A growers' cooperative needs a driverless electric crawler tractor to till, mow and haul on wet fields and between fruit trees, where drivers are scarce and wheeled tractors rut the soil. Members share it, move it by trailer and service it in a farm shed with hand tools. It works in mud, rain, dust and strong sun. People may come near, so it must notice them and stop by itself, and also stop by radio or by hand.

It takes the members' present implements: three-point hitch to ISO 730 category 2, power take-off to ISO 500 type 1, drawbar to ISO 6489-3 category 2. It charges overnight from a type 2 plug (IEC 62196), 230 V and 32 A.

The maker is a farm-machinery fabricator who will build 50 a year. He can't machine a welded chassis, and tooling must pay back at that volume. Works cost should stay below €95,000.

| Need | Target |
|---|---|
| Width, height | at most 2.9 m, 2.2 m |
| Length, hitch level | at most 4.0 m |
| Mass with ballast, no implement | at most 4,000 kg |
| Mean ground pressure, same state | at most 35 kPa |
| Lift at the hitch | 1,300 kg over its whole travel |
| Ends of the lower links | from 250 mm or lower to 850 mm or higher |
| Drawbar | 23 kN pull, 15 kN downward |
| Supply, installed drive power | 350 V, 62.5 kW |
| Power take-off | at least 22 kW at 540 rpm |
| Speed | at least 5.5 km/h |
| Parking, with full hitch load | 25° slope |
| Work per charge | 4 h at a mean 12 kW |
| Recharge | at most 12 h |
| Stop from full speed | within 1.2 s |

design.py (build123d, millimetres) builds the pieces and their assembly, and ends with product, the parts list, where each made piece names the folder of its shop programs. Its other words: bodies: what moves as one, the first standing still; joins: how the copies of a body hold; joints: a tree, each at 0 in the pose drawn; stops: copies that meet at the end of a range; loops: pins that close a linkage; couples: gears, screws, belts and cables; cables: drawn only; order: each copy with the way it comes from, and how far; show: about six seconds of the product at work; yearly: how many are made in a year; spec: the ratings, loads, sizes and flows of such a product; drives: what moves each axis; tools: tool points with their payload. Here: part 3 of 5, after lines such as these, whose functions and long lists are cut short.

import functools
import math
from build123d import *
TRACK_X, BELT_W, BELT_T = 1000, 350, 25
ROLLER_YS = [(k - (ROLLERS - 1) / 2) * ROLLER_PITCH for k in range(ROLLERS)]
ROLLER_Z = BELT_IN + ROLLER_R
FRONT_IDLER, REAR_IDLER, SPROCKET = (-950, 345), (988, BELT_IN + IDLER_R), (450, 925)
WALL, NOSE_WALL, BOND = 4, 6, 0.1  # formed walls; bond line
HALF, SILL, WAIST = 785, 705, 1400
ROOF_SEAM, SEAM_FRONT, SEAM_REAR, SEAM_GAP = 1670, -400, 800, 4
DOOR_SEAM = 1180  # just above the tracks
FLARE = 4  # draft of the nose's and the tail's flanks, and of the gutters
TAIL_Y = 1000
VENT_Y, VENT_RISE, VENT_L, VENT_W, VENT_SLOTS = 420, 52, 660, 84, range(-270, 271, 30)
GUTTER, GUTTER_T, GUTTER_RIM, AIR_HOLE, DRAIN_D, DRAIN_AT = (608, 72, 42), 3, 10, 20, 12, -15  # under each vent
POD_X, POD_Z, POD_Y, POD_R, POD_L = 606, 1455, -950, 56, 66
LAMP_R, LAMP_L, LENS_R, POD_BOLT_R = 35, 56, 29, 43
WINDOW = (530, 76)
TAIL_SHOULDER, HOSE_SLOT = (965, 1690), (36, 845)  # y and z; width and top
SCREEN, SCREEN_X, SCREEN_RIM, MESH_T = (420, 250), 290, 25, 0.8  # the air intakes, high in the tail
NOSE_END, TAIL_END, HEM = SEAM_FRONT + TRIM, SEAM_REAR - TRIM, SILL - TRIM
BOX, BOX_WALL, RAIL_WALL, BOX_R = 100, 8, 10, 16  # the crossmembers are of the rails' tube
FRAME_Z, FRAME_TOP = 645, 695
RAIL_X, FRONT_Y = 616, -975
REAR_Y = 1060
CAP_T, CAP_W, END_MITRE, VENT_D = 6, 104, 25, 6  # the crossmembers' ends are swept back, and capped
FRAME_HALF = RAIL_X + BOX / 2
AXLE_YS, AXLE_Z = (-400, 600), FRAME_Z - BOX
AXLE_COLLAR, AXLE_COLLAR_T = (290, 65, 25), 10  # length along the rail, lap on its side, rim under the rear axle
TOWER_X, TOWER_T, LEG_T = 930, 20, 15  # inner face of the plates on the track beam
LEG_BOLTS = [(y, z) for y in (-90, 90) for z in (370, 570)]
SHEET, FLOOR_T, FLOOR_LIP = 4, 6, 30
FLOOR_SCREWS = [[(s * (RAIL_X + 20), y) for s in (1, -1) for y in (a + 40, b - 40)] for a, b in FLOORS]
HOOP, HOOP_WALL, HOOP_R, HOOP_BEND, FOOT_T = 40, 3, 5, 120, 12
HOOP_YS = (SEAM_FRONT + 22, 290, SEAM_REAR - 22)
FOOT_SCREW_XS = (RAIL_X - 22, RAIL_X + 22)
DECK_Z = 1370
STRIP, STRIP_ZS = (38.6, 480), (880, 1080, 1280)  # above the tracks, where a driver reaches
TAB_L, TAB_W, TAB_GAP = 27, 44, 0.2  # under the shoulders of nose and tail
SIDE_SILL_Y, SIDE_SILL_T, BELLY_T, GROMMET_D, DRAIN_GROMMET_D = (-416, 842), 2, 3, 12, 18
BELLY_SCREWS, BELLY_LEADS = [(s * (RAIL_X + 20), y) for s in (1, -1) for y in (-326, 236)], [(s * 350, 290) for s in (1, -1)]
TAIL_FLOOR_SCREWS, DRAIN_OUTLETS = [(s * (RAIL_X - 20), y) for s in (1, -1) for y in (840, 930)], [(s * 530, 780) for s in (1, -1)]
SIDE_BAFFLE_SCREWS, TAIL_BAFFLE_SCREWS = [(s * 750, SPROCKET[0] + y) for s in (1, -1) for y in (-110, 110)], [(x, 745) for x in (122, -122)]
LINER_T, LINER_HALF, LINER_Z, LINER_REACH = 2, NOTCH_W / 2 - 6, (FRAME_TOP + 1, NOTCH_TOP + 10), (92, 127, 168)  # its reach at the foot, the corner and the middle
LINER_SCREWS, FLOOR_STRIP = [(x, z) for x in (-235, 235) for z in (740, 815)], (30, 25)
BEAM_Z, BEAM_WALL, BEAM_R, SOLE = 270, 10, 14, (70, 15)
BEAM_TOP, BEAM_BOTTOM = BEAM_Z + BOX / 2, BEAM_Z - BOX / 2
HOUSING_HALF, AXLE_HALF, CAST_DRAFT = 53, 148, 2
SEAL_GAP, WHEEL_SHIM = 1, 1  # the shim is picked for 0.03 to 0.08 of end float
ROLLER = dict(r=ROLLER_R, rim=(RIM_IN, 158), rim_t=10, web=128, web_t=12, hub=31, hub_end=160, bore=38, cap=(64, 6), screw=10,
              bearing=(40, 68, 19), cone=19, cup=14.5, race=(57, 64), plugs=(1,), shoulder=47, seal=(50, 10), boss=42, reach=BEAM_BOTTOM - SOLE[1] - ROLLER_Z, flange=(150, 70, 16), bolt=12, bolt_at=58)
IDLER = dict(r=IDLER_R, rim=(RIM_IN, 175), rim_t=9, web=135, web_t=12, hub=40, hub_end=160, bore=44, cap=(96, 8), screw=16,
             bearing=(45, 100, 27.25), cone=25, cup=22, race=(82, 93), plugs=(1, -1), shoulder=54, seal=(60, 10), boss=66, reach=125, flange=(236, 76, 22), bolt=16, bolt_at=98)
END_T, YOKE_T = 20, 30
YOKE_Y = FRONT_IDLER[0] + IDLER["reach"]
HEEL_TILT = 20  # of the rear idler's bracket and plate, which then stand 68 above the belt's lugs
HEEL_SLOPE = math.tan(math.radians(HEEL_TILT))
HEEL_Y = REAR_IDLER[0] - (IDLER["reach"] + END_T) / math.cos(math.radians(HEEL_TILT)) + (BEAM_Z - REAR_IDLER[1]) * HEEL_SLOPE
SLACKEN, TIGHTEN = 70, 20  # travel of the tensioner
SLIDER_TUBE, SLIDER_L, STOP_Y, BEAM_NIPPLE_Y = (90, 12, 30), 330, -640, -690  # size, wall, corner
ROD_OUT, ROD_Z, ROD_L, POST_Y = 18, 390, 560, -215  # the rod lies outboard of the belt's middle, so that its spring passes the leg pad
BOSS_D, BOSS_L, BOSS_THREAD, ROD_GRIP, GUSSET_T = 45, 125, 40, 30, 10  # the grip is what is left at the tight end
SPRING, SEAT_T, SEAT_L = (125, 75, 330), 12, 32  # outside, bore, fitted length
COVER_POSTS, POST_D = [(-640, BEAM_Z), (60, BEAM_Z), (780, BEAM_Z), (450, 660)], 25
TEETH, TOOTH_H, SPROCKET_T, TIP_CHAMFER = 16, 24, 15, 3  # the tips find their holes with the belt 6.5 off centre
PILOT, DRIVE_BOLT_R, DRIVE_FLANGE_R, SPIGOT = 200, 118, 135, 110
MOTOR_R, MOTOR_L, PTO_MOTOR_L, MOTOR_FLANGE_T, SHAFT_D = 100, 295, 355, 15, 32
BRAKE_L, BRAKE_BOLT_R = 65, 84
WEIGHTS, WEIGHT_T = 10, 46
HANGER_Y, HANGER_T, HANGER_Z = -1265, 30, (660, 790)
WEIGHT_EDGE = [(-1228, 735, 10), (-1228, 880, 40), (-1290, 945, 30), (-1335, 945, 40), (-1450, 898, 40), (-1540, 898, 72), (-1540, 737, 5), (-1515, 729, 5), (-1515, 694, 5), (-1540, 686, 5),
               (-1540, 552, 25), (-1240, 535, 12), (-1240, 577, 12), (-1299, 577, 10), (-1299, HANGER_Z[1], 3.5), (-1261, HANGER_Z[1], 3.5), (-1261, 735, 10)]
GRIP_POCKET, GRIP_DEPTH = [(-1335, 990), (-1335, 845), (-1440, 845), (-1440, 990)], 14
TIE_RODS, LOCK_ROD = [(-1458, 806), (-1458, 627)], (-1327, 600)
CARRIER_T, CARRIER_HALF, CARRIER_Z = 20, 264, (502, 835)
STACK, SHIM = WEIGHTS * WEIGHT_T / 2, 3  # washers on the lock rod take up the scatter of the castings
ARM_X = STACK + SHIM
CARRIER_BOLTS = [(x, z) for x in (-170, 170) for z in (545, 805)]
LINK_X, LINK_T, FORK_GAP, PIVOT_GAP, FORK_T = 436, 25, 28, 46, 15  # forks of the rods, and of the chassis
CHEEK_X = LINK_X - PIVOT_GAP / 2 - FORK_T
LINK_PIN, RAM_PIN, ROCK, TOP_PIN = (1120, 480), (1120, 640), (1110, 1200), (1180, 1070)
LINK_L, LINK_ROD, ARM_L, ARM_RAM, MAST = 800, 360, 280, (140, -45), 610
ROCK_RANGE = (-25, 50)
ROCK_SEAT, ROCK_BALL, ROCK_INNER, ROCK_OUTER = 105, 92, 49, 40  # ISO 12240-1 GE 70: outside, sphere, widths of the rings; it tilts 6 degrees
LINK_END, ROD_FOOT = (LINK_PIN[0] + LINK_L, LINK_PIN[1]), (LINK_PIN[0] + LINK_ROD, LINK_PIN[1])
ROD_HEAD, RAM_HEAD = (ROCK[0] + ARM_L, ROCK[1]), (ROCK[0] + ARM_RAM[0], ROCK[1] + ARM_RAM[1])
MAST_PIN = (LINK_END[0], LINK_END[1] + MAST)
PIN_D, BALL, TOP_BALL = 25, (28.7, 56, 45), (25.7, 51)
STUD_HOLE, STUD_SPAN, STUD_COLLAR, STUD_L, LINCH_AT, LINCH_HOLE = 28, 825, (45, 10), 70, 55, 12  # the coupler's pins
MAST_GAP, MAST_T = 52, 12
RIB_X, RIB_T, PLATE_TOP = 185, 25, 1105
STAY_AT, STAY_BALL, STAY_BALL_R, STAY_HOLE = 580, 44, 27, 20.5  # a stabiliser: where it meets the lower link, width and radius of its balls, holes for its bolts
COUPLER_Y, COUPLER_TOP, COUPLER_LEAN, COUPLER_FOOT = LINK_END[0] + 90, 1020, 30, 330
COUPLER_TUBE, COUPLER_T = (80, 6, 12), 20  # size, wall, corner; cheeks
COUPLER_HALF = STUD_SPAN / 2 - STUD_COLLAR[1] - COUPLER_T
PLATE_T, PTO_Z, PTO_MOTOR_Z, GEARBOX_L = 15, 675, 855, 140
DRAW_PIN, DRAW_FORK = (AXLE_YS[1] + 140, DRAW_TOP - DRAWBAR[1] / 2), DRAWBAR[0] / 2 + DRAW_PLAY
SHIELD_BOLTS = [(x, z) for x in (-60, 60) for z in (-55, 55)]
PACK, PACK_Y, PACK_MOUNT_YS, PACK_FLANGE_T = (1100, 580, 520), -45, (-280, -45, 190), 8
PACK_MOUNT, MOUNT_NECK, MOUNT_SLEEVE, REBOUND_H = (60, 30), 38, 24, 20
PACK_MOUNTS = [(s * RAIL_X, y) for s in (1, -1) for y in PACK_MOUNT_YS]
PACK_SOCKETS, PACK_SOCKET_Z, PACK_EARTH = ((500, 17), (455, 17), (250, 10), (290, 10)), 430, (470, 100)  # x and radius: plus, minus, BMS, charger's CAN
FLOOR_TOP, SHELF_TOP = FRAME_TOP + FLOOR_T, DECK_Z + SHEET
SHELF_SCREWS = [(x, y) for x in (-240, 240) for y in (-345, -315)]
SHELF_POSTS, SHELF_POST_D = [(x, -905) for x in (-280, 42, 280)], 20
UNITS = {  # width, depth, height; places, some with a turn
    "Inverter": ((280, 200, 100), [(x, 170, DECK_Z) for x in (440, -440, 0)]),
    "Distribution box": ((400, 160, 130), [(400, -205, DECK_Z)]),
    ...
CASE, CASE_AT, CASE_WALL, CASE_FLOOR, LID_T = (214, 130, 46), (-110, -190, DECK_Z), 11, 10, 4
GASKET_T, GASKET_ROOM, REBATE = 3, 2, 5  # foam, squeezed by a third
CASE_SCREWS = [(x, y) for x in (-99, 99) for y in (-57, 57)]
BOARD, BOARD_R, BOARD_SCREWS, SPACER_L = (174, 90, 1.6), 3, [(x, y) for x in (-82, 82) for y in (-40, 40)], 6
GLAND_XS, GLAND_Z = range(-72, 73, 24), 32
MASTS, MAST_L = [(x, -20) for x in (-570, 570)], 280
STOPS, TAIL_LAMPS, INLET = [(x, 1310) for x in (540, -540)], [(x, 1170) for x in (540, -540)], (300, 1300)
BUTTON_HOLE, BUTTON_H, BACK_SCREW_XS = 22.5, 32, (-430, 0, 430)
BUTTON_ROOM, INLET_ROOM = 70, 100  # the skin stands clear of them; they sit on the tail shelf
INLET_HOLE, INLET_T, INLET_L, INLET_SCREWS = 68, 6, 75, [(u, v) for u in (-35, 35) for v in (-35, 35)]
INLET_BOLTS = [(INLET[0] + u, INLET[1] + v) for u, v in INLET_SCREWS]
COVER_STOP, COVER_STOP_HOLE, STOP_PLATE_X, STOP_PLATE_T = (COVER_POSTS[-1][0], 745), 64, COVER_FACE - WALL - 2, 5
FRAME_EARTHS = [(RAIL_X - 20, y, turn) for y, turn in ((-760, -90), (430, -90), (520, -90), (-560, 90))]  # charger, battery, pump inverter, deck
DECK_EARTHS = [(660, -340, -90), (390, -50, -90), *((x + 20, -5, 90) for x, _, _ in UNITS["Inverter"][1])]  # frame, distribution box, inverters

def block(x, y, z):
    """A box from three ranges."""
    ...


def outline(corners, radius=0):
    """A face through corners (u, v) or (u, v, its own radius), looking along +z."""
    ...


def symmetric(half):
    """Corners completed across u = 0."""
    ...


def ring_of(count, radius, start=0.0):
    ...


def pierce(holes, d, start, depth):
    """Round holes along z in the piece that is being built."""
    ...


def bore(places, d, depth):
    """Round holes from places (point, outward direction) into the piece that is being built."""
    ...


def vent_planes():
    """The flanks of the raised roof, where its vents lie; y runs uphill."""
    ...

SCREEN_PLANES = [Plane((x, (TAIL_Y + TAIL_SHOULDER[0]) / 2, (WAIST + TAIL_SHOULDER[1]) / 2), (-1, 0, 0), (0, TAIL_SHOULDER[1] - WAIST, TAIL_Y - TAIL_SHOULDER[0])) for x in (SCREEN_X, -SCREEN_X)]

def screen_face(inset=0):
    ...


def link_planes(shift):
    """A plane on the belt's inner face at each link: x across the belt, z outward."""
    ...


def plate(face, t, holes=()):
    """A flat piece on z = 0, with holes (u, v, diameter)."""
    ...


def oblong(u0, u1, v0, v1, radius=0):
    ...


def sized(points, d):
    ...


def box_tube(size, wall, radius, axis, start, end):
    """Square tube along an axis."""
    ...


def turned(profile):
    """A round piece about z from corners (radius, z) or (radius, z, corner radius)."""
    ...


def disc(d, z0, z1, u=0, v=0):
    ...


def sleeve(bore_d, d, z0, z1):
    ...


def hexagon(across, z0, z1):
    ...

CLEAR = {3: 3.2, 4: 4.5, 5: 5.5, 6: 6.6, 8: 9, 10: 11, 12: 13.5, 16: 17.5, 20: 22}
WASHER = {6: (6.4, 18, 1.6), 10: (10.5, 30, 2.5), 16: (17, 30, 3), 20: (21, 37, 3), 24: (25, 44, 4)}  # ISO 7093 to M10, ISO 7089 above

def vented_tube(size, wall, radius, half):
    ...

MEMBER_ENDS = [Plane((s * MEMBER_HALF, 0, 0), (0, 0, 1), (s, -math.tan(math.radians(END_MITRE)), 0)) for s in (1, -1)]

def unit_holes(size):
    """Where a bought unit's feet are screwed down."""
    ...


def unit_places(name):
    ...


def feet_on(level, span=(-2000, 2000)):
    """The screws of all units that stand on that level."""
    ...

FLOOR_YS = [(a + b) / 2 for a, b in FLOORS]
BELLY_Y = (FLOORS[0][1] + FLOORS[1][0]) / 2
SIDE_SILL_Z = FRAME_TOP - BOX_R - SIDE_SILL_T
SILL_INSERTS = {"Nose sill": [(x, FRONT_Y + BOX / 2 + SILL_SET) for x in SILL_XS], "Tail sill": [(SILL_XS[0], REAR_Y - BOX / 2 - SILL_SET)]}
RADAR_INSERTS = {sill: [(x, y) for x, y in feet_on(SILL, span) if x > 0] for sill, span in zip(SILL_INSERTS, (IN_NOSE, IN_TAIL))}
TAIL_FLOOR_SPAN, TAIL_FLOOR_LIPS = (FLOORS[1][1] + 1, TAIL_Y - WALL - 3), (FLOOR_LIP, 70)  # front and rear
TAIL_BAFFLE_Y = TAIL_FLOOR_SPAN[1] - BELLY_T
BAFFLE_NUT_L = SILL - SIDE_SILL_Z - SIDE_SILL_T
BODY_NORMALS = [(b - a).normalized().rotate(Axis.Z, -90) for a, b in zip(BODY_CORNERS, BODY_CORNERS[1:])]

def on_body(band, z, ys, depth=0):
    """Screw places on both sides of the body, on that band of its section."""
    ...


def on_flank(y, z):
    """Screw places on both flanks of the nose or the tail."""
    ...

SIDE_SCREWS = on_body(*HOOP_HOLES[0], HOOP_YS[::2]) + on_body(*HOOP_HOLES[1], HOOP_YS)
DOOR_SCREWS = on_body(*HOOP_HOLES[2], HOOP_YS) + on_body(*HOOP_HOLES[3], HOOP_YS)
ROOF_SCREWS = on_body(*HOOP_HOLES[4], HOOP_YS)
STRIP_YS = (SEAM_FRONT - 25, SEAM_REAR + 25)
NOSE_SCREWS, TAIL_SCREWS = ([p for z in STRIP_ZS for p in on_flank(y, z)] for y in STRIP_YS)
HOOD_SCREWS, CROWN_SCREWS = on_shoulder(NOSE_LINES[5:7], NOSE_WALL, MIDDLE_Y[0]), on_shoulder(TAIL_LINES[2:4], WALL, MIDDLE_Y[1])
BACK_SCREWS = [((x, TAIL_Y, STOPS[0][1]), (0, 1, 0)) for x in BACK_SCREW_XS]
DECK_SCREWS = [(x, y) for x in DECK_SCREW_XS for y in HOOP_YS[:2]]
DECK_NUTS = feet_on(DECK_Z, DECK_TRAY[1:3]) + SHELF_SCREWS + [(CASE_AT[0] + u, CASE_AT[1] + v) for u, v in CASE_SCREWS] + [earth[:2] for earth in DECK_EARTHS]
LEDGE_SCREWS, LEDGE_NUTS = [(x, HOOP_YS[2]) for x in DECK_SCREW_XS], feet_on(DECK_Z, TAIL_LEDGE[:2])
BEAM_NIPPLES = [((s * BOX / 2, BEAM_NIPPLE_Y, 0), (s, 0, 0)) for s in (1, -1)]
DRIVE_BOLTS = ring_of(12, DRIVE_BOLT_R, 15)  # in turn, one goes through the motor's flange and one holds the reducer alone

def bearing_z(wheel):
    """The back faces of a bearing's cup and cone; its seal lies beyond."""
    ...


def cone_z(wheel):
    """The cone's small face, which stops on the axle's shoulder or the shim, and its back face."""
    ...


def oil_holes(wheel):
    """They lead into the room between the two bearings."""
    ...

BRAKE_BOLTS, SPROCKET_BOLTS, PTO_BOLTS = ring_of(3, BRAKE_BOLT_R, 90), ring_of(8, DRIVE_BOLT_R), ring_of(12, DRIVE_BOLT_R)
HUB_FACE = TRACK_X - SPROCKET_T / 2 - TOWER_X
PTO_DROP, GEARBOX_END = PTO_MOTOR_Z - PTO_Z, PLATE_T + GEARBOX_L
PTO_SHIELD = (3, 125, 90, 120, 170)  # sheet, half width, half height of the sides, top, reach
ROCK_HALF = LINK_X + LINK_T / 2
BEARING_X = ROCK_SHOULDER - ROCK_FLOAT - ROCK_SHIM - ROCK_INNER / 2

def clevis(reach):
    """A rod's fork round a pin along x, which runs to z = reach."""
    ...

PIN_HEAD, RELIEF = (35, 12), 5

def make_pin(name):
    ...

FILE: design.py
def make_pivot_pin():
    return make_pin("Pivot pin")


def make_drawbar_pin():
    return make_pin("Drawbar pin")


STUD_R, STUD_SHANK, STUD_TAIL = STUD_HOLE / 2 - 0.05, STUD_COLLAR[1] + COUPLER_T - 3, 68  # the shank ends inside the cheek, so that the nut clamps the collar to it
STUD_NOSE = [(STUD_R - 3, STUD_L), (STUD_R, STUD_L - 5), (STUD_R, 0), (STUD_COLLAR[0] / 2, 0)]
STUD_ROOT = [(10, -STUD_TAIL), (12, 2 - STUD_TAIL), (12, -STUD_SHANK - 6), (9.8, -STUD_SHANK - 6), (9.8, -STUD_SHANK), (STUD_R - 0.8, -STUD_SHANK), (STUD_R, 0.8 - STUD_SHANK), (STUD_R, -STUD_COLLAR[1]),
             (STUD_COLLAR[0] / 2, -STUD_COLLAR[1])]


def make_coupler_pin():
    with BuildPart() as pin:
        add(turned([(0, STUD_L), *STUD_NOSE, *reversed(STUD_ROOT), (0, -STUD_TAIL)]))
        bore([((STUD_R, 0, LINCH_AT), (1, 0, 0))], LINCH_HOLE, STUD_HOLE)
    return pin.part


LINCH_HINGE, LINCH_RING_R, LINCH_LEAN = 22, 19.5, 11


def make_linch_pin():  # DIN 11023
    with BuildPart() as pin:
        add(turned([(0, -24), (3, -24), (5.5, -20), (5.5, STUD_R), (0, STUD_R)]))
        add(block((-8, 8), (-8, 8), (STUD_R, STUD_R + 14)))
    return pin.part


def make_linch_ring():
    """Its spring ring, which snaps down over the end of the coupler's pin."""
    with BuildPart() as ring:
        with Locations(Pos(0, 0, LINCH_HINGE) * Rot(0, -LINCH_LEAN, 0) * Pos(0, 0, -LINCH_RING_R)):
            Torus(LINCH_RING_R, 1.5, rotation=(0, -90, 0))
        add(block((-8, 8), (-8, 8), (0, 40)), mode=Mode.SUBTRACT)
    return ring.part


def make_top_pin():
    return make_pin("Top pin")


def ram_length(angle):
    head = Vector(ROCK) + Vector(ARM_RAM).rotate(Axis.Z, angle)
    return (head - Vector(RAM_PIN)).length


RAM_L, RAM_SHORT, RAM_LONG = ram_length(0), *map(ram_length, ROCK_RANGE)
RAM_PORTS, RAM_SENSOR = (110, 300), (150, 37.5)  # along the barrel; the sensor's socket, and its radius
RAM_WAY_D, RAM_GALLERY, RAM_RECESS = 8, (44, 78), (27.5, 2)  # the ports' drillings; how far out and down the oil's gallery runs; radius and depth under the piston
PISTON = 390  # from the rod's pin to the piston's far face


def eye(width, radius, d, reach):
    """A lug round a pin along x, which runs to z = reach."""
    with BuildPart() as lug:
        with BuildSketch(Plane.YZ):
            Circle(radius)
            add(oblong(-radius, radius, 0, reach))
            Circle(d / 2, mode=Mode.SUBTRACT)
        extrude(amount=width / 2, both=True)
    return lug.part


def make_ram_barrel():
    low, high = RAM_SHORT - PISTON, RAM_LONG - PISTON + 40
    (oil, air), (out, foot), (recess, depth) = RAM_PORTS, RAM_GALLERY, RAM_RECESS
    with BuildPart() as barrel:
        add(turned([(0, 66), (37.5, 66, 4), (37.5, 350, 3), (18.03, 350), (18.03, high), (31.5, high), (31.5, low), (recess, low), (recess, low - depth), (0, low - depth)]))
        add(eye(PIVOT_GAP - 1, 28, PIN_D, 68))
        add([Solid.make_cylinder(12, 20, Plane((0, -33, z), z_dir=(0, -1, 0))) for z in RAM_PORTS])  # G1/2: oil below, a breather above
        add(block((-10, 10), (-53, -33), (foot - RAM_WAY_D, oil)))  # the gallery leads the oil under the lowered piston
        pierce([(0, -out)], RAM_WAY_D, foot, oil - foot)
        bore([((0, -53, oil), (0, -1, 0))], RAM_WAY_D, 14)
        bore([((0, -out, foot), (0, -1, 0)), ((0, -53, air), (0, -1, 0))], RAM_WAY_D, 30)
    return barrel.part


def make_ram_rod():
    with BuildPart() as rod:
        add(clevis(-113))
        add([disc(36, 40 - PISTON, -112), disc(62.94, -PISTON, 40 - PISTON)])
    return rod.part


def make_top_link():
    length = math.dist(TOP_PIN, MAST_PIN)
    with BuildPart() as link:
        add(turned([(0, 25), (14, 25), (14, 150), (22, 165), (22, length - 165), (14, length - 150), (14, length - 25), (0, length - 25)]))
        add([hexagon(46, length / 2 - 25, length / 2 + 25), hexagon(41, 135, 150)])
        for z in (0, length):
            with Locations((0, 0, z)):
                Cylinder(32, 30, rotation=(0, 90, 0))
                Cylinder(20, TOP_BALL[1], rotation=(0, 90, 0))
                Cylinder(TOP_BALL[0] / 2, TOP_BALL[1], rotation=(0, 90, 0), mode=Mode.SUBTRACT)
    return link.part


STAY_XS = (RIB_X + RIB_T + STAY_BALL / 2, LINK_X - (LINK_T + STAY_BALL) / 2)  # of its balls
STAY_PIN = (LINK_PIN[0] + STAY_AT, LINK_PIN[1])


def make_stabiliser():  # its front ball lies on the lower link's axis, so it keeps its length as the hitch lifts
    far = Vector(STAY_XS[1] - STAY_XS[0], 0, STAY_AT)
    along = Plane((0, 0, 0), far.cross(Vector(0, -1, 0)), far)
    with BuildPart() as stay:
        add(along * turned([(0, 25), (10, 25), (10, 130), (19, 145), (19, far.length - 145), (10, far.length - 130), (10, far.length - 25), (0, far.length - 25)]))
        add([along * hexagon(41, far.length / 2 - 20, far.length / 2 + 20), along * hexagon(36, 116, 130)])
        for end in (Vector(), far):
            add(Solid.make_cylinder(36, 22, Plane(end - along.x_dir * 11, z_dir=along.x_dir)))
            with Locations(end):
                Sphere(STAY_BALL_R + 0.05, rotation=(0, 90, 0), mode=Mode.SUBTRACT)
    return stay.part


def make_stay_ball():
    with BuildPart() as ball:
        Sphere(STAY_BALL_R)
        add(sleeve(STAY_HOLE, 4 * STAY_BALL_R, -STAY_BALL / 2, STAY_BALL / 2), mode=Mode.INTERSECT)
    return ball.part


def make_coupler_beam():
    return vented_tube(*COUPLER_TUBE, COUPLER_HALF)


def make_coupler_cheek():
    return plate(oblong(LINK_END[0] - 45, COUPLER_Y + 52, LINK_END[1] - 52, LINK_END[1] + 52, 20), COUPLER_T, [(*LINK_END, STUD_HOLE)])


COUPLER_LEG = (60, 4, 8, (COUPLER_TOP - LINK_END[1] - 40) / math.cos(math.radians(COUPLER_LEAN)))  # tube, wall, corner, length


def make_coupler_leg():
    size, wall, radius, length = COUPLER_LEG
    lean = (-math.sin(math.radians(COUPLER_LEAN)), 0, math.cos(math.radians(COUPLER_LEAN)))
    with BuildPart() as leg:
        add(box_tube(size, wall, radius, Axis.Z, -size, length + size))
        split(bisect_by=Plane((0, 0, 0), z_dir=lean), keep=Keep.TOP)
        split(bisect_by=Plane((0, 0, length), z_dir=lean), keep=Keep.BOTTOM)
        bore([((0, -size / 2, 100), (0, -1, 0))], VENT_D, wall + 1)
    return leg.part


def make_coupler_head():
    return plate(oblong(-95, 95, COUPLER_Y - 45, COUPLER_Y + 45, 10), PLATE_T)


def make_mast_lug():
    (y, z), low = MAST_PIN, COUPLER_TOP + PLATE_T
    return plate(outline([(COUPLER_Y - 38, low), (COUPLER_Y + 38, low), (COUPLER_Y + 38, z + 38, 40), (y - 36, z + 38, 32), (y - 36, z - 36, 32)]), MAST_T, [(y, z, TOP_BALL[0])])


# ================================================================ ballast
GATE_PAD = (-1224, 800)  # where the runner is cut off

def grip_pocket(side):
    with BuildPart() as pocket:
        with BuildSketch(Plane.XY.offset(side * (WEIGHT_T / 2 - GRIP_DEPTH))):
            add(outline(GRIP_POCKET, 14))
        extrude(amount=side * (GRIP_DEPTH + 1), taper=-6)
        fillet(pocket.edges().group_by(Axis.Z)[0 if side > 0 else -1], 4)
    return pocket.part


def make_weight():
    with BuildPart() as weight:
        with BuildSketch():
            add(outline(WEIGHT_EDGE))
            with Locations(*TIE_RODS, LOCK_ROD):
                Circle(10, mode=Mode.SUBTRACT)
        extrude(amount=WEIGHT_T / 2, both=True, taper=CAST_DRAFT)
        for s in (-1, 1):
            add(grip_pocket(s), mode=Mode.SUBTRACT)
        with BuildSketch():
            add(oblong(GATE_PAD[0] - 8, GATE_PAD[0], GATE_PAD[1] - 22, GATE_PAD[1] + 22))
        extrude(amount=14, both=True, taper=1)
    return weight.part


def make_ballast_pad():
    return plate(oblong(-CARRIER_HALF, CARRIER_HALF, *CARRIER_Z, 15), CARRIER_T, sized(CARRIER_BOLTS, 20) + sized(LINER_SCREWS, 6))


def make_carrier_plate():
    return plate(oblong(-CARRIER_HALF, CARRIER_HALF, *CARRIER_Z, 15), CARRIER_T, sized(CARRIER_BOLTS, CLEAR[20]))


def make_carrier_arm():
    back, front = FRONT_Y - 2 * CARRIER_T, HANGER_Y - HANGER_T - 12
    toe, low = LOCK_ROD[0] - 28, LOCK_ROD[1] - 32
    return plate(outline([(back, 630), (back, HANGER_Z[1] + 10), (front, HANGER_Z[1] + 10, 15), (front, 670, 40), (toe, 620, 30), (toe, low, 25), (-1240, low, 25), (-1190, 630, 40)]), CARRIER_T, [(*LOCK_ROD, CLEAR[16])])


def make_hanger():
    return plate(oblong(-ARM_X, ARM_X, *HANGER_Z), HANGER_T)


# ================================================================ lamps, window and vents
POD_FOOT = [(POD_BOLT_R + 3, 0), (POD_BOLT_R + 4, 1), (POD_R, 1)]  # it bears only round its screws, clear of the fairing's round
POD_PROFILE = [(LAMP_R + 0.2, 0), *POD_FOOT, (POD_R, POD_L, 12), (LENS_R + 6, POD_L), (LENS_R, POD_L - 5), (LENS_R, GASKET_ROOM + LAMP_L), (LAMP_R + 0.2, GASKET_ROOM + LAMP_L)]


def make_pod():
    with BuildPart() as pod:
        add(turned(POD_PROFILE))
        pierce(ring_of(3, POD_BOLT_R, 90), 5, 0, 16)
    return pod.part


def make_pod_gasket():
    return plate(Face(Wire.make_circle(LAMP_R)), GASKET_T, [(0, 0, 32)])


def make_lamp():
    return turned([(0, -12), (9, -12), (9, 0), (LAMP_R, 0), (LAMP_R, LAMP_L), (LENS_R - 1, LAMP_L), (LENS_R - 1, LAMP_L + 2), (12, LAMP_L + 8, 30), (0, LAMP_L + 8)])


def make_window():
    return plate(oblong(-WINDOW[0] / 2 - 12, WINDOW[0] / 2 + 12, -WINDOW[1] / 2 - 11, WINDOW[1] / 2 + 11, 14), 3)


def make_roof_vent():
    return plate(oblong(-VENT_L / 2, VENT_L / 2, -VENT_W / 2, VENT_W / 2, 20) - [oblong(u - 6, u + 6, -26, 26, 5) for u in VENT_SLOTS], 3)


def gutter_body(depth):
    """The gutter as a solid on a slab, depth under its outside."""
    length, width, height = GUTTER
    with BuildPart() as body:
        with BuildSketch(Plane.XY.offset(-GUTTER_T)):
            RectangleRounded(length - 2 * depth, width - 2 * depth, 22 - depth)
        extrude(amount=height + GUTTER_T - depth, taper=FLARE)
        fillet(body.edges().group_by(Axis.Z)[-1], 8 - depth)
        add(block((-length, length), (-width, width), (-30, GUTTER_T - depth)))
        fillet(body.edges(Select.NEW), 2 + depth)
    return body.part


def make_vent_gutter():
    """It catches what falls through a vent; air passes by the holes in its uphill wall, and water leaves by a hose."""
    length, width, height = GUTTER
    with BuildPart() as gutter:
        add(gutter_body(0))
        add(gutter_body(GUTTER_T), mode=Mode.SUBTRACT)
        Box(length + 2 * GUTTER_RIM, width + 2 * GUTTER_RIM, 4 * height, mode=Mode.INTERSECT)
        bore([((u, width / 2, height / 2 - 1), Vector(0, 1, 0).rotate(Axis.X, FLARE)) for u in VENT_SLOTS], AIR_HOLE, 10)
        pierce([(0, DRAIN_AT)], DRAIN_D, height / 2, height)
    return gutter.part


SPIGOT_L = 25


def make_drain_spigot():
    r = DRAIN_D / 2 - 0.05
    return turned([(4, -GUTTER_T), (r, -GUTTER_T), (r, 0), (8, 0), (8, 4), (5, 4), (5, 17), (5.6, 17), (4.8, SPIGOT_L), (4, SPIGOT_L)])


def tail_openings():
    """Notches for the motor and the hoses, open below so that the tail lifts off; the intakes; room for the inlet and the stop buttons."""
    r, mouth, (width, top) = MOTOR_R + 6, DRIVE_FLANGE_R, HOSE_SLOT
    motor = outline(symmetric([(mouth, HEM, 0), (mouth, 760, 8), (r, 790, 8), (r, PTO_MOTOR_Z + r, MOTOR_R)]))
    hoses = [Pos(x, 0) * outline(symmetric([(width / 2, HEM, 0), (width / 2, top, 16)])) for x in (-LINK_X, LINK_X)]
    intakes = [Pos(plane.origin.X, plane.origin.Z) * screen_face(SCREEN_RIM) for plane in SCREEN_PLANES]
    inlet = Pos(INLET) * oblong(-INLET_ROOM / 2, INLET_ROOM / 2, -INLET_ROOM / 2, INLET_ROOM / 2, 15)
    return [motor, *hoses, *intakes, inlet, *(Pos(button) * Face(Wire.make_circle(BUTTON_ROOM / 2)) for button in STOPS)]


def make_stop_button():
    return turned([(0, -45), (11, -45), (11, 0), (30, 0), (30, 3), (14, 3), (14, 20), (20, 20), (20, BUTTON_H, 8), (0, BUTTON_H)])


def make_key_switch():
    with BuildPart() as switch:
        add([turned([(0, -45), (11, -45), (11, 0), (15, 0), (15, 10, 2), (0, 10)]), block((-1.5, 1.5), (-11, 11), (9, 36))])
    return switch.part


def make_tail_lamp():
    return turned([(0, -25), (11, -25), (11, 0), (48, 0), (48, 26, 14), (0, 26)])


def make_charge_inlet():  # IEC 62196 type 2, with its cap on
    with BuildPart() as inlet:
        add(plate(oblong(-45, 45, -45, 45, 10), INLET_T, sized(INLET_SCREWS, CLEAR[6])))
        add(turned([(0, -INLET_L), (INLET_HOLE / 2 - 1, -INLET_L, 8), (INLET_HOLE / 2 - 1, 0), (37, 0), (37, 30, 5), (0, 30)]))
    return inlet.part


# ================================================================ electrics
def cased(name, sockets=(), fins=False):
    """A bought unit on its feet, with sockets (x, side, height, diameter) on its front (-1) or back (1)."""
    (w, d, h), _ = UNITS[name]
    with BuildPart() as unit:
        with BuildSketch():
            RectangleRounded(w + 40, d, 5)
        extrude(amount=5)
        with BuildSketch(Plane.XY.offset(5)):
            RectangleRounded(w, d, 8)
        extrude(amount=h - 5)
        pierce(unit_holes((w, d)), CLEAR[6], 0, 5)
        if fins:
            add([block((x - 4, x + 4), (-d, d), (h - 15, h)) for x in range(int(20 - w / 2), int(w / 2 - 15), 15)], mode=Mode.SUBTRACT)
        for x, side, z, size in sockets:
            add(Solid.make_cylinder(size / 2, SOCKET_L + 1, Plane((x, side * (d / 2 - 1), z), z_dir=(0, side, 0))))
    return unit.part


SOCKET_L = 15
SOCKETS = {
    "Inverter": [(70, -1, 50, 36), (-30, -1, 30, 20), (-70, -1, 30, 20), (70, 1, 50, 36), (-10, 1, 30, 20), (25, 1, 30, 16), (-60, 1, 45, 22), (-105, 1, 45, 22), (-82, 1, 76, 10), (20, -1, 11, 10)],
    "Distribution box": [(110, 1, 50, 36), (40, 1, 100, 36), (-40, 1, 50, 36), (-110, 1, 100, 26), (-170, 1, 30, 20), (170, -1, 80, 34), (-150, -1, 90, 26), (-125, -1, 40, 20), (-60, -1, 90, 26),
                         (125, -1, 80, 34), (-10, 1, 11, 10)],
    "Navigation computer": [(x, -1, 30, 16) for x in (-75, -45, -15, 15, 45, 75)] + [(60, 1, 30, 16), (20, 1, 30, 16)],
    "Safety relay": [(x, 1, 30, 16) for x in range(-75, 76, 30)] + [(x, -1, 30, 16) for x in range(-75, 76, 25)] + [(62, -1, 48, 16), (-60, 1, 48, 16), (86, -1, 48, 16)],
    "Radio receiver": [(0, -1, 25, 16), (40, -1, 25, 16)],
    "Inertial unit": [(0, -1, 18, 14), (0, 1, 18, 14)],
    "Stereo camera": [(-85, -1, 45, 30), (85, -1, 45, 30), (-100, 1, 40, 16)],
    "Laser scanner": [(0, -1, 45, 56), (0, 1, 40, 16)],
    "Radar": [(0, 1, 60, 16), (0, 1, 82, 16), (0, -1, 65, 56)],
    "Horn": [(20, -1, 40, 16), (-20, -1, 40, 16), (0, 1, 48, 70)],
    "Header tank": [(0, 1, 25, 22), *((x, 1, z, 10) for x, z in ((15, 140), (0, 155), (-15, 170)))],
    "Radiator": [(-220, 1, 40, 22), (220, 1, 40, 22), (0, 1, 40, 16)],
    "Charger": [(x, 1, 70, 26) for x in (-70, 0, 70)] + [(0, -1, 60, 12), (-85, -1, 80, 14), (-55, -1, 80, 14), (-35, 1, 40, 22), (35, 1, 40, 22), (-35, 1, 92, 14)],
    "Buffer battery": [(x, 1, 160, 20) for x in (75, 45, 15, -15, -45, -75)] + [(-75, 1, 110, 16), (75, 1, 110, 16)],
    "Power pack": [(95, 1, 60, 24), (-215, 1, 60, 24), (230, 1, 165, 26), (200, -1, 220, 16), (-200, -1, 220, 16), (200, 1, 200, 16)],
    "Pump inverter": [(-40, -1, 45, 26), (-40, 1, 45, 26), (10, -1, 45, 16), (50, -1, 20, 10)],
    "Coolant pump": [(-25, 1, 70, 22), (25, -1, 70, 22), (-25, -1, 70, 16), (25, 1, 70, 22)],
}


def make_unit(name):
    return cased(name, SOCKETS[name], name in ("Inverter", "Pump inverter", "Navigation computer"))


def make_header_tank():
    h = UNITS["Header tank"][0][2]
    with BuildPart() as tank:
        add([make_unit("Header tank"), turned([(0, h), (20, h), (20, h + 10), (28, h + 10), (28, h + 28, 4), (0, h + 28)])])
    return tank.part


def make_radiator():
    h = UNITS["Radiator"][0][2]
    with BuildPart() as radiator:
        add(make_unit("Radiator"))
        for x in (-135, 135):  # two fans in their rings
            with Locations((x, 0, h)):
                add([sleeve(236, 256, 0, 50), disc(90, 0, 55)])
                with PolarLocations(80, 7):
                    Box(86, 30, 3, rotation=(25, 0, 0), align=(Align.CENTER, Align.CENTER, Align.CENTER))
    return radiator.part


def make_battery():
    w, d, h = PACK
    flange = PACK_MOUNT[1] - 10
    with BuildPart() as pack:
        with BuildSketch():
            RectangleRounded(w, d, 30)
        extrude(amount=h)
        fillet(pack.edges().group_by(Axis.Z)[-1], 15)
        add(block((-RAIL_X - 35, RAIL_X + 35), (20 - d / 2, d / 2 - 20), (flange, flange + PACK_FLANGE_T)))
        pierce([(x, y - PACK_Y) for x, y in PACK_MOUNTS], MOUNT_NECK, flange, PACK_FLANGE_T)
        add([Solid.make_cylinder(r, SOCKET_L + 1, Plane((x, 1 - d / 2, PACK_SOCKET_Z), z_dir=(0, -1, 0))) for x, r in PACK_SOCKETS])
        add(block((w / 2 - 1, w / 2 + 40), (-50, 50), (h - 90, h - 20)))  # service disconnect, just inside the left door
        add(Solid.make_cylinder(6, SOCKET_L + 1, Plane((PACK_EARTH[0], d / 2 - 1, PACK_EARTH[1]), z_dir=(0, 1, 0))))  # earth stud
    return pack.part


def make_battery_mount():
    """A pad whose neck stands in the battery's flange, bonded to a steel sleeve that the screw clamps to the rail."""
    (d, h), neck, r = PACK_MOUNT, PACK_MOUNT[1] + PACK_FLANGE_T, CLEAR[12] / 2
    return turned([(r, 0), (d / 2, 0), (d / 2, h), (MOUNT_NECK / 2, h), (MOUNT_NECK / 2, neck), (MOUNT_SLEEVE / 2, neck), (MOUNT_SLEEVE / 2, neck + REBOUND_H - 5), (r, neck + REBOUND_H - 5)])


def make_rebound_washer():
    """A steel washer on a rubber ring; it is wider than the flange's hole, so it holds the battery if the rubber fails."""
    r, outer = CLEAR[12] / 2, PACK_MOUNT[0] / 2
    return turned([(MOUNT_SLEEVE / 2, 0), (outer, 0), (outer, REBOUND_H), (r, REBOUND_H), (r, REBOUND_H - 5), (MOUNT_SLEEVE / 2, REBOUND_H - 5)])


LUG_T, LUG_L = 2, 30


def make_earth_lug():  # DIN 46235
    with BuildPart() as lug:
        add([plate(oblong(-7, LUG_L, -6, 6, 5), LUG_T, [(0, 0, 6.4)]), Solid.make_cylinder(4.5, 18, Plane((LUG_L - 18, 0, 5), z_dir=(1, 0, 0)))])
    return lug.part


def make_antenna():
    return turned([(0, -15), (5, -15), (5, 0), (22, 0), (22, 20), (70, 28), (70, 42), (35, 62, 40), (0, 62)])


CASE_POCKET = (CASE[0] - 2 * CASE_WALL, CASE[1] - 2 * CASE_WALL, 20)
SPACER_HOLE = 7.5


def case_opening(grow):
    w, d, r = CASE_POCKET
    return oblong(-w / 2 - grow, w / 2 + grow, -d / 2 - grow, d / 2 + grow, r + grow)


def make_controller_case():
    w, d, h = CASE
    with BuildPart() as case:
        with BuildSketch():
            RectangleRounded(w, d, 8)
        extrude(amount=h)
        with BuildSketch(Plane.XY.offset(CASE_FLOOR)):
            RectangleRounded(*CASE_POCKET)
        extrude(amount=h, mode=Mode.SUBTRACT)
        extrude(Pos(0, 0, h) * case_opening(REBATE), -GASKET_ROOM, mode=Mode.SUBTRACT)
        pierce(CASE_SCREWS, CLEAR[6], 0, h)
        pierce(BOARD_SCREWS, 3, CASE_FLOOR - SPACER_HOLE, SPACER_HOLE)
        bore([((x, d / 2, GLAND_Z), (0, 1, 0)) for x in GLAND_XS], 12, CASE_WALL + 1)
    return case.part


def case_face():
    return oblong(-CASE[0] / 2, CASE[0] / 2, -CASE[1] / 2, CASE[1] / 2, 8)


def make_controller_lid():
    return plate(case_face(), LID_T, sized(CASE_SCREWS, CLEAR[6]))


def make_controller_gasket():
    return plate(case_opening(REBATE - 0.2) - case_opening(0), GASKET_T)


def make_controller_board():
    w, d, t = BOARD
    return plate(oblong(-w / 2, w / 2, -d / 2, d / 2, BOARD_R), t, sized(BOARD_SCREWS, CLEAR[3]))


def make_board_spacer():
    with BuildPart() as spacer:
        add([hexagon(5.5, 0, SPACER_L), disc(3, -5, 0)])
        pierce([(0, 0)], 3, 1, SPACER_L)
    return spacer.part


def make_gland():
    with BuildPart() as gland:
        add([turned([(0, -8), (6, -8), (6, 5.5), (8.35, 5.5), (8.35, 17.1), (6, 22), (0, 22)]), hexagon(15, 0, 3.5)])
        pierce([(0, 0)], 6.5, -8, 30)
    return gland.part


# ================================================================ where each copy stands
X, Y, Z = Vector(1, 0, 0), Vector(0, 1, 0), Vector(0, 0, 1)
SIDES = {"left": 1, "right": -1}  # the machine's own left is +x
S = tuple(SIDES.values())


def at(point, z=Z, x=None):
    return Location(Plane(origin=point, x_dir=x, z_dir=z))


def yz(x, y=0, z=0):
    """A plate drawn in side view, whose thickness runs from x to the left of the machine."""
    return at((x, y, z), X, Y)


def both_yz(x, t, y=0, z=0):
    return [yz(x, y, z), yz(-x - t, y, z)]


def xz(y, x=0, z=0):
    """A plate drawn in front view, whose thickness runs forward from y."""
    return at((x, y, z), -Y, X)


def aimed(x, a, b):
    """From pin a toward pin b in side view: z along the line, x across the machine."""
    return at((x, *a), (0, b[0] - a[0], b[1] - a[1]), X)


def upright(points, z):
    return [Pos(x, y, z) for x, y in points]


def normal_to(places):
    return [at(p, n) for p, n in places]


def wheel_places(name, wheel, centres):
    """Bracket, bearings, axle and both drums of each wheel; a centre's angle turns the bracket's flange away from the top."""
    hubs = [yz(s * TRACK_X, y, z) * Rot(0, 0, angle) for s in S for y, z, angle in centres]
    halves = [hub * Rot(turn, 0, 0) for hub in hubs for turn in (0, 180)]
    rings, seat = bearing_z(wheel), wheel["reach"] - wheel["flange"][2]
    along = {"inner ring": rings[0], "outer ring": rings[0], "seal": rings[1] + SEAL_GAP, "drum": 0, "cap": wheel["hub_end"], "cap bolt": wheel["hub_end"] + wheel["cap"][1]}
    return {f"{name} bracket": hubs, f"{name} axle": [hub * Pos(0, 0, -WHEEL_SHIM / 2) for hub in hubs], f"{name} shim": [hub * Pos(0, 0, cone_z(wheel)[0] - WHEEL_SHIM) for hub in hubs],
            f"{name} plug": [hub * p for hub in hubs for p in normal_to(oil_holes(wheel))],
            **{f"{name} {part}": [half * Pos(0, 0, z) for half in halves] for part, z in along.items()},
            f"{name} bracket screw": [hub * at((u * wheel["bolt_at"], seat, 0), -Y) for hub in hubs for u in (-1, 1)]}


def on_drives(z=0, points=((0, 0),), turn=(0, 0)):
    return [at((s * TOWER_X, *SPROCKET), s * X, s * Y) * Rot(0, 0, a) * Pos(u, v, z) for s, a in zip(S, turn) for u, v in points]


def on_pto(z=0, points=((0, 0),)):
    return [at((0, REAR_Y, PTO_MOTOR_Z), Y, -X) * Pos(u, v, z) for u, v in points]


def on_rods(y, way=Y):
    return [at((s * (TRACK_X + ROD_OUT), y, ROD_Z), way) for s in S]


def across(x, pins):
    """Along x on both sides, pointing outward from x if it is positive and inward from -x if not."""
    return [at((s * abs(x), *pin), s * math.copysign(1, x) * X) for s in S for pin in pins]


def on_case(points, z):
    return [Pos(CASE_AT) * Pos(u, v, z) for u, v in points]


def on_tail(points, y=TAIL_Y, way=Y):
    return [at((x, y, z), way) for x, z in points]


FIRST_HOLE = link_planes(0)[0].origin
TOOTH_ANGLE = math.degrees(math.atan2(FIRST_HOLE.Z - SPROCKET[1], FIRST_HOLE.Y - SPROCKET[0]))
MESH = (TOOTH_ANGLE, 180 - TOOTH_ANGLE)
PIVOT_PINS, HITCH_PINS = (LINK_PIN, RAM_PIN), (RAM_HEAD, ROD_HEAD, ROD_FOOT)
STAY_BOLTS = [(LINK_X + LINK_T / 2, STAY_PIN), (-RIB_X, LINK_PIN)]  # where each head bears
LINCH_PLACES = [Pos(s * (STUD_SPAN / 2 + LINCH_AT), *LINK_END) * Rot(0, 0, 90 - 90 * s) for s in S]
FORK_HALF, SPRING_END = FORK_GAP / 2 + FORK_T, POST_Y - 2 * SEAT_T - SPRING[2]
LEAN = Vector(math.sin(math.radians(COUPLER_LEAN)), 0, math.cos(math.radians(COUPLER_LEAN)))
HOME = [Location()]
RIVET_NUTS = [(at(p, n) * Pos(0, 0, -depth), wall) for screws, depth, wall in (
    (SIDE_SCREWS + DOOR_SCREWS + ROOF_SCREWS, WALL, "Hoop"), (NOSE_SCREWS, NOSE_WALL, "Panel strip"), (TAIL_SCREWS, WALL, "Panel strip"),
    (HOOD_SCREWS, NOSE_WALL + TAB_GAP, "Shoulder tab"), (CROWN_SCREWS, WALL + TAB_GAP, "Shoulder tab"), (BACK_SCREWS, WALL, "Tail shelf"),
    ([((x, y, DECK_Z), Z) for x, y in DECK_SCREWS + LEDGE_SCREWS], SHEET, "Deck bearer")) for p, n in screws]
TAB_PLANES = [Plane(place) for place, wall in RIVET_NUTS if wall == "Shoulder tab"]
CLINCH_NUTS = [(at((x, y, level - SHEET), -Z), sheet) for sheet, level, points in (("Deck", DECK_Z, DECK_NUTS), ("Sensor shelf", SHELF_TOP, feet_on(SHELF_TOP)), ("Tail shelf", DECK_Z, LEDGE_NUTS)) for x, y in points]
CLINCH_NUTS += [(place, "Tail shelf") for place in on_tail(INLET_BOLTS, TAIL_Y - WALL - SHEET, -Y)]
CLINCH_NUTS += [(place, "Tail floor") for place in on_tail(TAIL_BAFFLE_SCREWS, TAIL_FLOOR_SPAN[1])]
SILL_SCREWS, RADAR_FEET = ([(s * x, y) for points in sills.values() for s in S for x, y in points] for sills in (SILL_INSERTS, RADAR_INSERTS))
CROSSMEMBERS = [Pos(0, FRONT_Y + BOX / 2, FRAME_Z), Pos(0, REAR_Y - BOX / 2, FRAME_Z) * Rot(0, 0, 180)]
SEAMS = [place for band, z in enumerate((DOOR_SEAM, ROOF_SEAM)) for place in on_body(band, z + BODY_NORMALS[band].Y * WALL / 2, [0])]
GUTTER_PLACES = [Location(plane.offset(-WALL - BOND)) * Rot(0, 180, 0) for plane in vent_planes()]
EARTH_PLACES = [Pos(x, y, z) * Rot(0, 0, turn) for z, earths in ((FLOOR_TOP, FRAME_EARTHS), (DECK_Z, DECK_EARTHS)) for x, y, turn in earths]

PLACES = {
    "Crossmember": CROSSMEMBERS,
    "Rail": [Pos(s * RAIL_X, 0, FRAME_Z) for s in S],
    "End cap": [member * Location(end) for member in CROSSMEMBERS for end in MEMBER_ENDS],
    "Axle beam": [Pos(0, y, AXLE_Z) for y in AXLE_YS],
    "Axle collar": [p for x in (RAIL_X - BOX / 2 - AXLE_COLLAR_T, FRAME_HALF) for p in both_yz(x, AXLE_COLLAR_T, AXLE_YS[1], AXLE_Z)],
    "Leg flange": [p for y in AXLE_YS for p in both_yz(TOWER_X - LEG_T, LEG_T, y)],
    "Leg cheek": [Pos(0, y, 0) * Rot(0, 0, a) * xz(face) for y in AXLE_YS for a in (0, 180) for face in (-BOX / 2, BOX / 2 + 10)],
    "Side sill": [Pos(0, sum(SIDE_SILL_Y) / 2, SIDE_SILL_Z) * Rot(0, 0, a) for a in (0, 180)],
    "Shelf post": upright(SHELF_POSTS, FRAME_TOP),
    "Ballast pad": [xz(FRONT_Y)],
    "Hitch plate": [xz(REAR_Y + PLATE_T)],
    "Hitch cheek": both_yz(CHEEK_X, FORK_T),
    "Rock boss": across(BEARING_X, [ROCK]),
    "Hitch lug": both_yz(LINK_X + PIVOT_GAP / 2, FORK_T),
    "Hitch rib": both_yz(RIB_X, RIB_T),
    "Hitch flange": [Pos(0, 0, PLATE_TOP)],
    "Top lug": both_yz(MAST_GAP / 2, MAST_T),
    "Drawbar lug": both_yz(DRAW_FORK, FORK_T),
    "Drawbar": [Pos(0, 0, DRAW_PIN[1])],
    "Drawbar pin": [at((DRAW_FORK + FORK_T, *DRAW_PIN), X)],
    "Drawbar nut": [at((-DRAW_FORK - FORK_T, *DRAW_PIN), -X)],
    "Track beam": [Pos(s * TRACK_X, 0, BEAM_Z) for s in S],
    "Sole plate": [Pos(s * TRACK_X, 0, BEAM_BOTTOM - SOLE[1]) for s in S],
    "Heel plate": [yz(s * TRACK_X, *REAR_IDLER) * Rot(0, 0, 90 - HEEL_TILT) * at((0, IDLER["reach"], 0), Y, Z) for s in S],
    "Gusset": [at((s * TRACK_X + GUSSET_T / 2, HEEL_Y + HEEL_SLOPE * BOX / 2, BEAM_TOP), -X, -Y) for s in S],
    "Leg pad": both_yz(TOWER_X, TOWER_T, AXLE_YS[0]),
    "Drive tower": both_yz(TOWER_X, TOWER_T),
    "Spring post": [at((s * TRACK_X, POST_Y + END_T / 2, 0), -s * Y, s * X) * Pos(0, 0, -END_T / 2) for s in S],
    "Post gusset": [yz(s * TRACK_X + x, POST_Y + END_T, BEAM_TOP) for s in S for x in (BOX / 2, -BOX / 2 - GUSSET_T)],
    "Short cover post": across(TRACK_X + BOX / 2, COVER_POSTS[:-1]),
    "Long cover post": across(TOWER_X + TOWER_T, COVER_POSTS[-1:]),
    "Stop plate": both_yz(STOP_PLATE_X - STOP_PLATE_T, STOP_PLATE_T),
    "Leg bolt": across(LEG_T - TOWER_X, [(y + u, v) for y in AXLE_YS for u, v in LEG_BOLTS]),
    "Slider": [Pos(s * TRACK_X, 0, BEAM_Z) for s in S],
    "Yoke plate": [xz(YOKE_Y + YOKE_T, s * TRACK_X) for s in S],
    "Yoke boss": on_rods(YOKE_Y + YOKE_T),
    "Stop screw": [Pos(s * TRACK_X, STOP_Y, BEAM_TOP) for s in S],
    "Slider nipple": [Pos(s * TRACK_X, 0, BEAM_Z) * p for s in S for p in normal_to(BEAM_NIPPLES)],
    "Tension rod": on_rods(YOKE_Y + YOKE_T + BOSS_L - TIGHTEN - ROD_GRIP + ROD_L),
    "Spring seat": [p for pair in zip(on_rods(SPRING_END), on_rods(POST_Y, -Y)) for p in pair],
    "Stop tube": on_rods(POST_Y - SEAT_L, -Y),
    "Recoil spring": on_rods(SPRING_END + SEAT_T),
    "Tension washer": on_rods(POST_Y + END_T),
    "Tension nut": [p for pair in zip(on_rods(SPRING_END, -Y), on_rods(POST_Y + END_T + 3)) for p in pair],
    "Jam nut": [p for pair in zip(on_rods(SPRING_END - 18, -Y), on_rods(POST_Y + END_T + 21)) for p in pair],
    **wheel_places("Roller", ROLLER, [(y, ROLLER_Z, 0) for y in ROLLER_YS]),
    **wheel_places("Idler", IDLER, [(*FRONT_IDLER, -90), (*REAR_IDLER, 90 - HEEL_TILT)]),
    "Reducer spindle": on_drives(),
    "Reducer sun": on_drives(),
    "Reducer hub": on_drives(turn=MESH),
    "Reducer screw": [p * Rot(180, 0, 0) for p in on_drives(0, DRIVE_BOLTS[1::2])],
    "Sprocket": on_drives(HUB_FACE, turn=MESH),
    "Sprocket screw": on_drives(HUB_FACE + SPROCKET_T, SPROCKET_BOLTS, MESH),
    "Traction motor": on_drives(),
    "Traction stator": on_drives(),
    "Traction rotor": on_drives(),
    "Motor key": [p * Pos(SHAFT_D / 2 - 5, 0, 22) for p in on_drives() + on_pto()],
    "Drive screw": [p * Rot(180, 0, 0) for p in on_drives(-MOTOR_FLANGE_T, DRIVE_BOLTS[::2])],
    "Brake": on_drives(-MOTOR_L),
    "Brake disc": on_drives(-MOTOR_L),
    "Brake key": [p * Pos(SHAFT_D / 2 - 5, 0, 0) for p in on_drives(-MOTOR_L - 32)],
    "Brake screw": [p * Rot(180, 0, 0) for p in on_drives(-MOTOR_L - BRAKE_L, BRAKE_BOLTS)],
    "Resolver": on_drives(-MOTOR_L - BRAKE_L),
    "Resolver rotor": on_drives(-MOTOR_L - BRAKE_L),
    "Resolver screw": [p * Rot(180, 0, 0) for p in on_drives(-MOTOR_L - BRAKE_L - 4, ring_of(2, 34))],
    "Track": [Pos(s * TRACK_X, 0, 0) for s in S],
    "PTO motor": on_pto(),
    "PTO stator": on_pto(),
    "PTO rotor": on_pto(),
    "PTO gearbox": on_pto(),
    "PTO pinion": on_pto(),
    "PTO shaft": on_pto(points=[(0, -PTO_DROP)]),
    "Gearbox screw": [p * Rot(180, 0, 0) for p in on_pto(0, PTO_BOLTS[1::2])],
    "PTO screw": [p * Rot(180, 0, 0) for p in on_pto(-MOTOR_FLANGE_T, PTO_BOLTS[::2])],
    "PTO shield": on_pto(GEARBOX_END, [(0, -PTO_DROP)]),
    "Shield screw": on_pto(GEARBOX_END + PTO_SHIELD[0], [(u, v - PTO_DROP) for u, v in SHIELD_BOLTS]),
    **dict.fromkeys(("Rock inner ring", "Rock outer ring"), across(BEARING_X, [ROCK])),

    "Rock shim": across(BEARING_X + ROCK_INNER / 2, [ROCK]),
    "Rockshaft": [Pos(0, *ROCK)],
    "Lift arm": both_yz(LINK_X - LINK_T / 2, LINK_T, *ROCK),
    "Arm cap": across(ROCK_HALF, [ROCK]),
    "Arm bolt": across(ROCK_HALF + IDLER["cap"][1], [ROCK]),
    "Lower link": both_yz(LINK_X - LINK_T / 2, LINK_T, *LINK_PIN),
    "Pin bush": across(LINK_X, [ROD_FOOT]) + across(LINK_X, (RAM_HEAD, ROD_HEAD)),
    "Link ball": [yz(s * LINK_X, *LINK_END) for s in S],
    "Link socket": [at((s * LINK_X, *LINK_END), X, -Y) for s in S],
    "Pivot ball": [yz(s * LINK_X, *LINK_PIN) for s in S],
    "Pivot socket": [yz(s * LINK_X, *LINK_PIN) for s in S],
    "Lift rod": [aimed(s * LINK_X, ROD_FOOT, ROD_HEAD) for s in S],
    "Ram barrel": [aimed(s * LINK_X, RAM_PIN, RAM_HEAD) for s in S],
    "Ram rod": [aimed(s * LINK_X, RAM_PIN, RAM_HEAD) * Pos(0, 0, RAM_L) for s in S],
    "Hitch pin": across(LINK_X + FORK_HALF, HITCH_PINS),
    "Pivot pin": across(2 * LINK_X - CHEEK_X, PIVOT_PINS),
    "Hitch nut": across(FORK_HALF - LINK_X, HITCH_PINS) + across(-CHEEK_X, PIVOT_PINS),
    "Hitch nipple": across(LINK_X + FORK_HALF + PIN_HEAD[1], HITCH_PINS) + across(2 * LINK_X - CHEEK_X + PIN_HEAD[1], PIVOT_PINS),
    "Coupler beam": [Pos(0, COUPLER_Y, LINK_END[1])],
    "Coupler cheek": both_yz(COUPLER_HALF, COUPLER_T),
    "Coupler leg": [Pos(0, COUPLER_Y, LINK_END[1] + 40) * Rot(0, 0, a) * at((-COUPLER_FOOT, 0, 0), LEAN, Y.cross(LEAN)) for a in (0, 180)],
    "Coupler head": [Pos(0, 0, COUPLER_TOP)],
    "Mast lug": both_yz(MAST_GAP / 2, MAST_T),
    "Stabiliser": [at((s * STAY_XS[0], *LINK_PIN), Y, s * X) for s in S],
    "Stay ball": across(STAY_XS[1], [STAY_PIN]) + across(STAY_XS[0], [LINK_PIN]),
    "Stay bolt": [p for x, pin in STAY_BOLTS for p in across(x, [pin])],
    "Stay nut": [p for x, pin in STAY_BOLTS for p in across(LINK_T + STAY_BALL - x, [pin])],
    "Coupler pin": [at((s * STUD_SPAN / 2, *LINK_END), s * X, Z) for s in S],
    "Coupler washer": across(-COUPLER_HALF, [LINK_END]),
    "Coupler nut": across(WASHER[24][2] - COUPLER_HALF, [LINK_END]),
    "Linch pin": LINCH_PLACES,
    "Linch ring": LINCH_PLACES,
    "Top link": [aimed(0, TOP_PIN, MAST_PIN)],
    "Top pin": [at((MAST_GAP / 2 + MAST_T, *pin), X) for pin in (TOP_PIN, MAST_PIN)],
    "Top nut": [at((-MAST_GAP / 2 - MAST_T, *pin), -X) for pin in (TOP_PIN, MAST_PIN)],
    "Carrier plate": [xz(FRONT_Y - CARRIER_T)],
    "Carrier arm": both_yz(ARM_X, CARRIER_T),
    "Hanger": [xz(HANGER_Y)],
    "Carrier bolt": [xz(FRONT_Y - 2 * CARRIER_T, x, z) for x, z in CARRIER_BOLTS],
    "Weight": [yz((k + 0.5) * WEIGHT_T - STACK) for k in range(WEIGHTS)],
    "Tie rod": [at((STACK + 32, *rod), X) for rod in TIE_RODS] + [at((290, *LOCK_ROD), X)],
    "Tie washer": across(STACK, TIE_RODS),
    "Shim washer": across(STACK, [LOCK_ROD]),
    "Sleeve nut": [at((-STACK - 3, *rod), -X) for rod in TIE_RODS],
    "Tie nut": [at((STACK + 3, *rod), X) for rod in TIE_RODS] + [at((-STACK - 51, *rod), -X) for rod in TIE_RODS] + across(ARM_X + CARRIER_T, [LOCK_ROD]),
    "Front floor": [at((0, FLOOR_YS[0], FRAME_TOP), Z, Y)],
    "Rear floor": [at((0, FLOOR_YS[1], FRAME_TOP), Z, Y)],
    "Belly plate": [at((0, BELLY_Y, FRAME_TOP + BELLY_T), -Z, Y)],
    "Grommet": upright(BELLY_LEADS, FRAME_TOP),
    "Drain grommet": upright(DRAIN_OUTLETS, FRAME_TOP),
    "Tail floor": [at((0, 0, FRAME_TOP), Z, Y)],
    "Floor strip": [Pos(0, FRONT_Y + BOX, FRAME_TOP)],
    "Floor screw": upright(sum(FLOOR_SCREWS, []), FLOOR_TOP) + upright(BELLY_SCREWS + TAIL_FLOOR_SCREWS, FRAME_TOP + BELLY_T),
    "Baffle nut": upright(SIDE_BAFFLE_SCREWS, SILL - BAFFLE_NUT_L),
    "Side baffle": [Pos(0, SPROCKET[0], SILL) * Rot(0, 0, a) for a in (0, 180)],
    "Tail baffle": [xz(TAIL_BAFFLE_Y)],
    "Baffle screw": upright(SIDE_BAFFLE_SCREWS, SILL + BELLY_T) + on_tail(TAIL_BAFFLE_SCREWS, TAIL_BAFFLE_Y - BELLY_T, -Y),
    "Notch liner": [xz(FRONT_Y + LINER_T)],
    "Liner screw": [at((x, FRONT_Y + LINER_T, z), Y) for x, z in LINER_SCREWS],
    "Earth lug": EARTH_PLACES,
    "Earth screw": [p * Pos(0, 0, LUG_T) for p in EARTH_PLACES],
    "Battery mount": upright(PACK_MOUNTS, FRAME_TOP),
    "Battery": [Pos(0, PACK_Y, FRAME_TOP + 10)],
    "Rebound washer": upright(PACK_MOUNTS, FRAME_TOP + PACK_MOUNT[1] + PACK_FLANGE_T),
    "Battery screw": upright(PACK_MOUNTS, FRAME_TOP + PACK_MOUNT[1] + PACK_FLANGE_T + REBOUND_H),
    "Hoop": [Pos(0, y, 0) for y in HOOP_YS],
    "Hoop foot": [Pos(0, y, FRAME_TOP) * Rot(0, 0, a) for y in HOOP_YS for a in (0, 180)],
    "Deck bearer": [Pos(0, y, DECK_Z - SHEET - HOOP / 2) for y in HOOP_YS],
    "Panel strip": [at(Vector(p) - Vector(n) * wall, -Vector(n), Z.cross(Vector(n)) * math.copysign(1, -y * p[0])) for y, wall in zip(STRIP_YS, (NOSE_WALL, WALL)) for p, n in on_flank(y, STRIP_ZS[1])],
    "Shoulder tab": [at(p.origin, -p.z_dir, p.z_dir.cross(p.z_dir.cross(Y * p.origin.Y))) for p in TAB_PLANES],
    "Rivet nut": [place for place, _ in RIVET_NUTS],
    "Foot screw": upright([(s * x, y) for y in HOOP_YS for s in S for x in FOOT_SCREW_XS], FRAME_TOP + FOOT_T),
    "Deck": [Pos(0, 0, DECK_Z - SHEET)],
    "Sensor shelf": [Pos(0, 0, DECK_Z)],
    "Tail shelf": [at((0, 0, DECK_Z), -Z, Y)],
    "Clinch nut": [place for place, _ in CLINCH_NUTS],
    "Deck screw": upright(DECK_SCREWS + LEDGE_SCREWS, DECK_Z),
    "Shelf screw": upright(SHELF_SCREWS, SHELF_TOP),
    "Post screw": upright(SHELF_POSTS, SHELF_TOP),
    **{name: unit_places(name) for name in UNITS},
    "Floor unit screw": upright(feet_on(FLOOR_TOP), FLOOR_TOP + 5),
    "Unit screw": [p for level in (DECK_Z, SHELF_TOP, SILL) for p in upright(feet_on(level), level + 5)],
    "Antenna mast": upright(MASTS, DECK_Z),
    "Mast screw": [at((x, y, DECK_Z - SHEET), -Z) for x, y in MASTS],
    "Antenna": upright(MASTS, DECK_Z + MAST_L),
    "Controller case": [Pos(CASE_AT)],
    "Board spacer": on_case(BOARD_SCREWS, CASE_FLOOR),
    "Controller board": on_case([(0, 0)], CASE_FLOOR + SPACER_L),
    "Board screw": on_case(BOARD_SCREWS, CASE_FLOOR + SPACER_L + BOARD[2]),
    "Gland": [p * at((0, 0, 0), Y) for p in on_case([(x, CASE[1] / 2) for x in GLAND_XS], GLAND_Z)],
    "Controller gasket": on_case([(0, 0)], CASE[2] - GASKET_ROOM),
    "Controller lid": on_case([(0, 0)], CASE[2]),
    "Case screw": on_case(CASE_SCREWS, CASE[2] + LID_T),
    **dict.fromkeys(("Nose", "Fascia", "Left hood insert", "Right hood insert", "Roof", "Left door", "Right door", "Tail", "Nose seal", "Tail seal"), HOME),
    "Left side": [yz(HALF - WALL)],
    "Right side": [yz(-HALF)],
    "Sill insert": upright(SILL_SCREWS, SILL),
    "Radar insert": upright(RADAR_FEET, SILL),
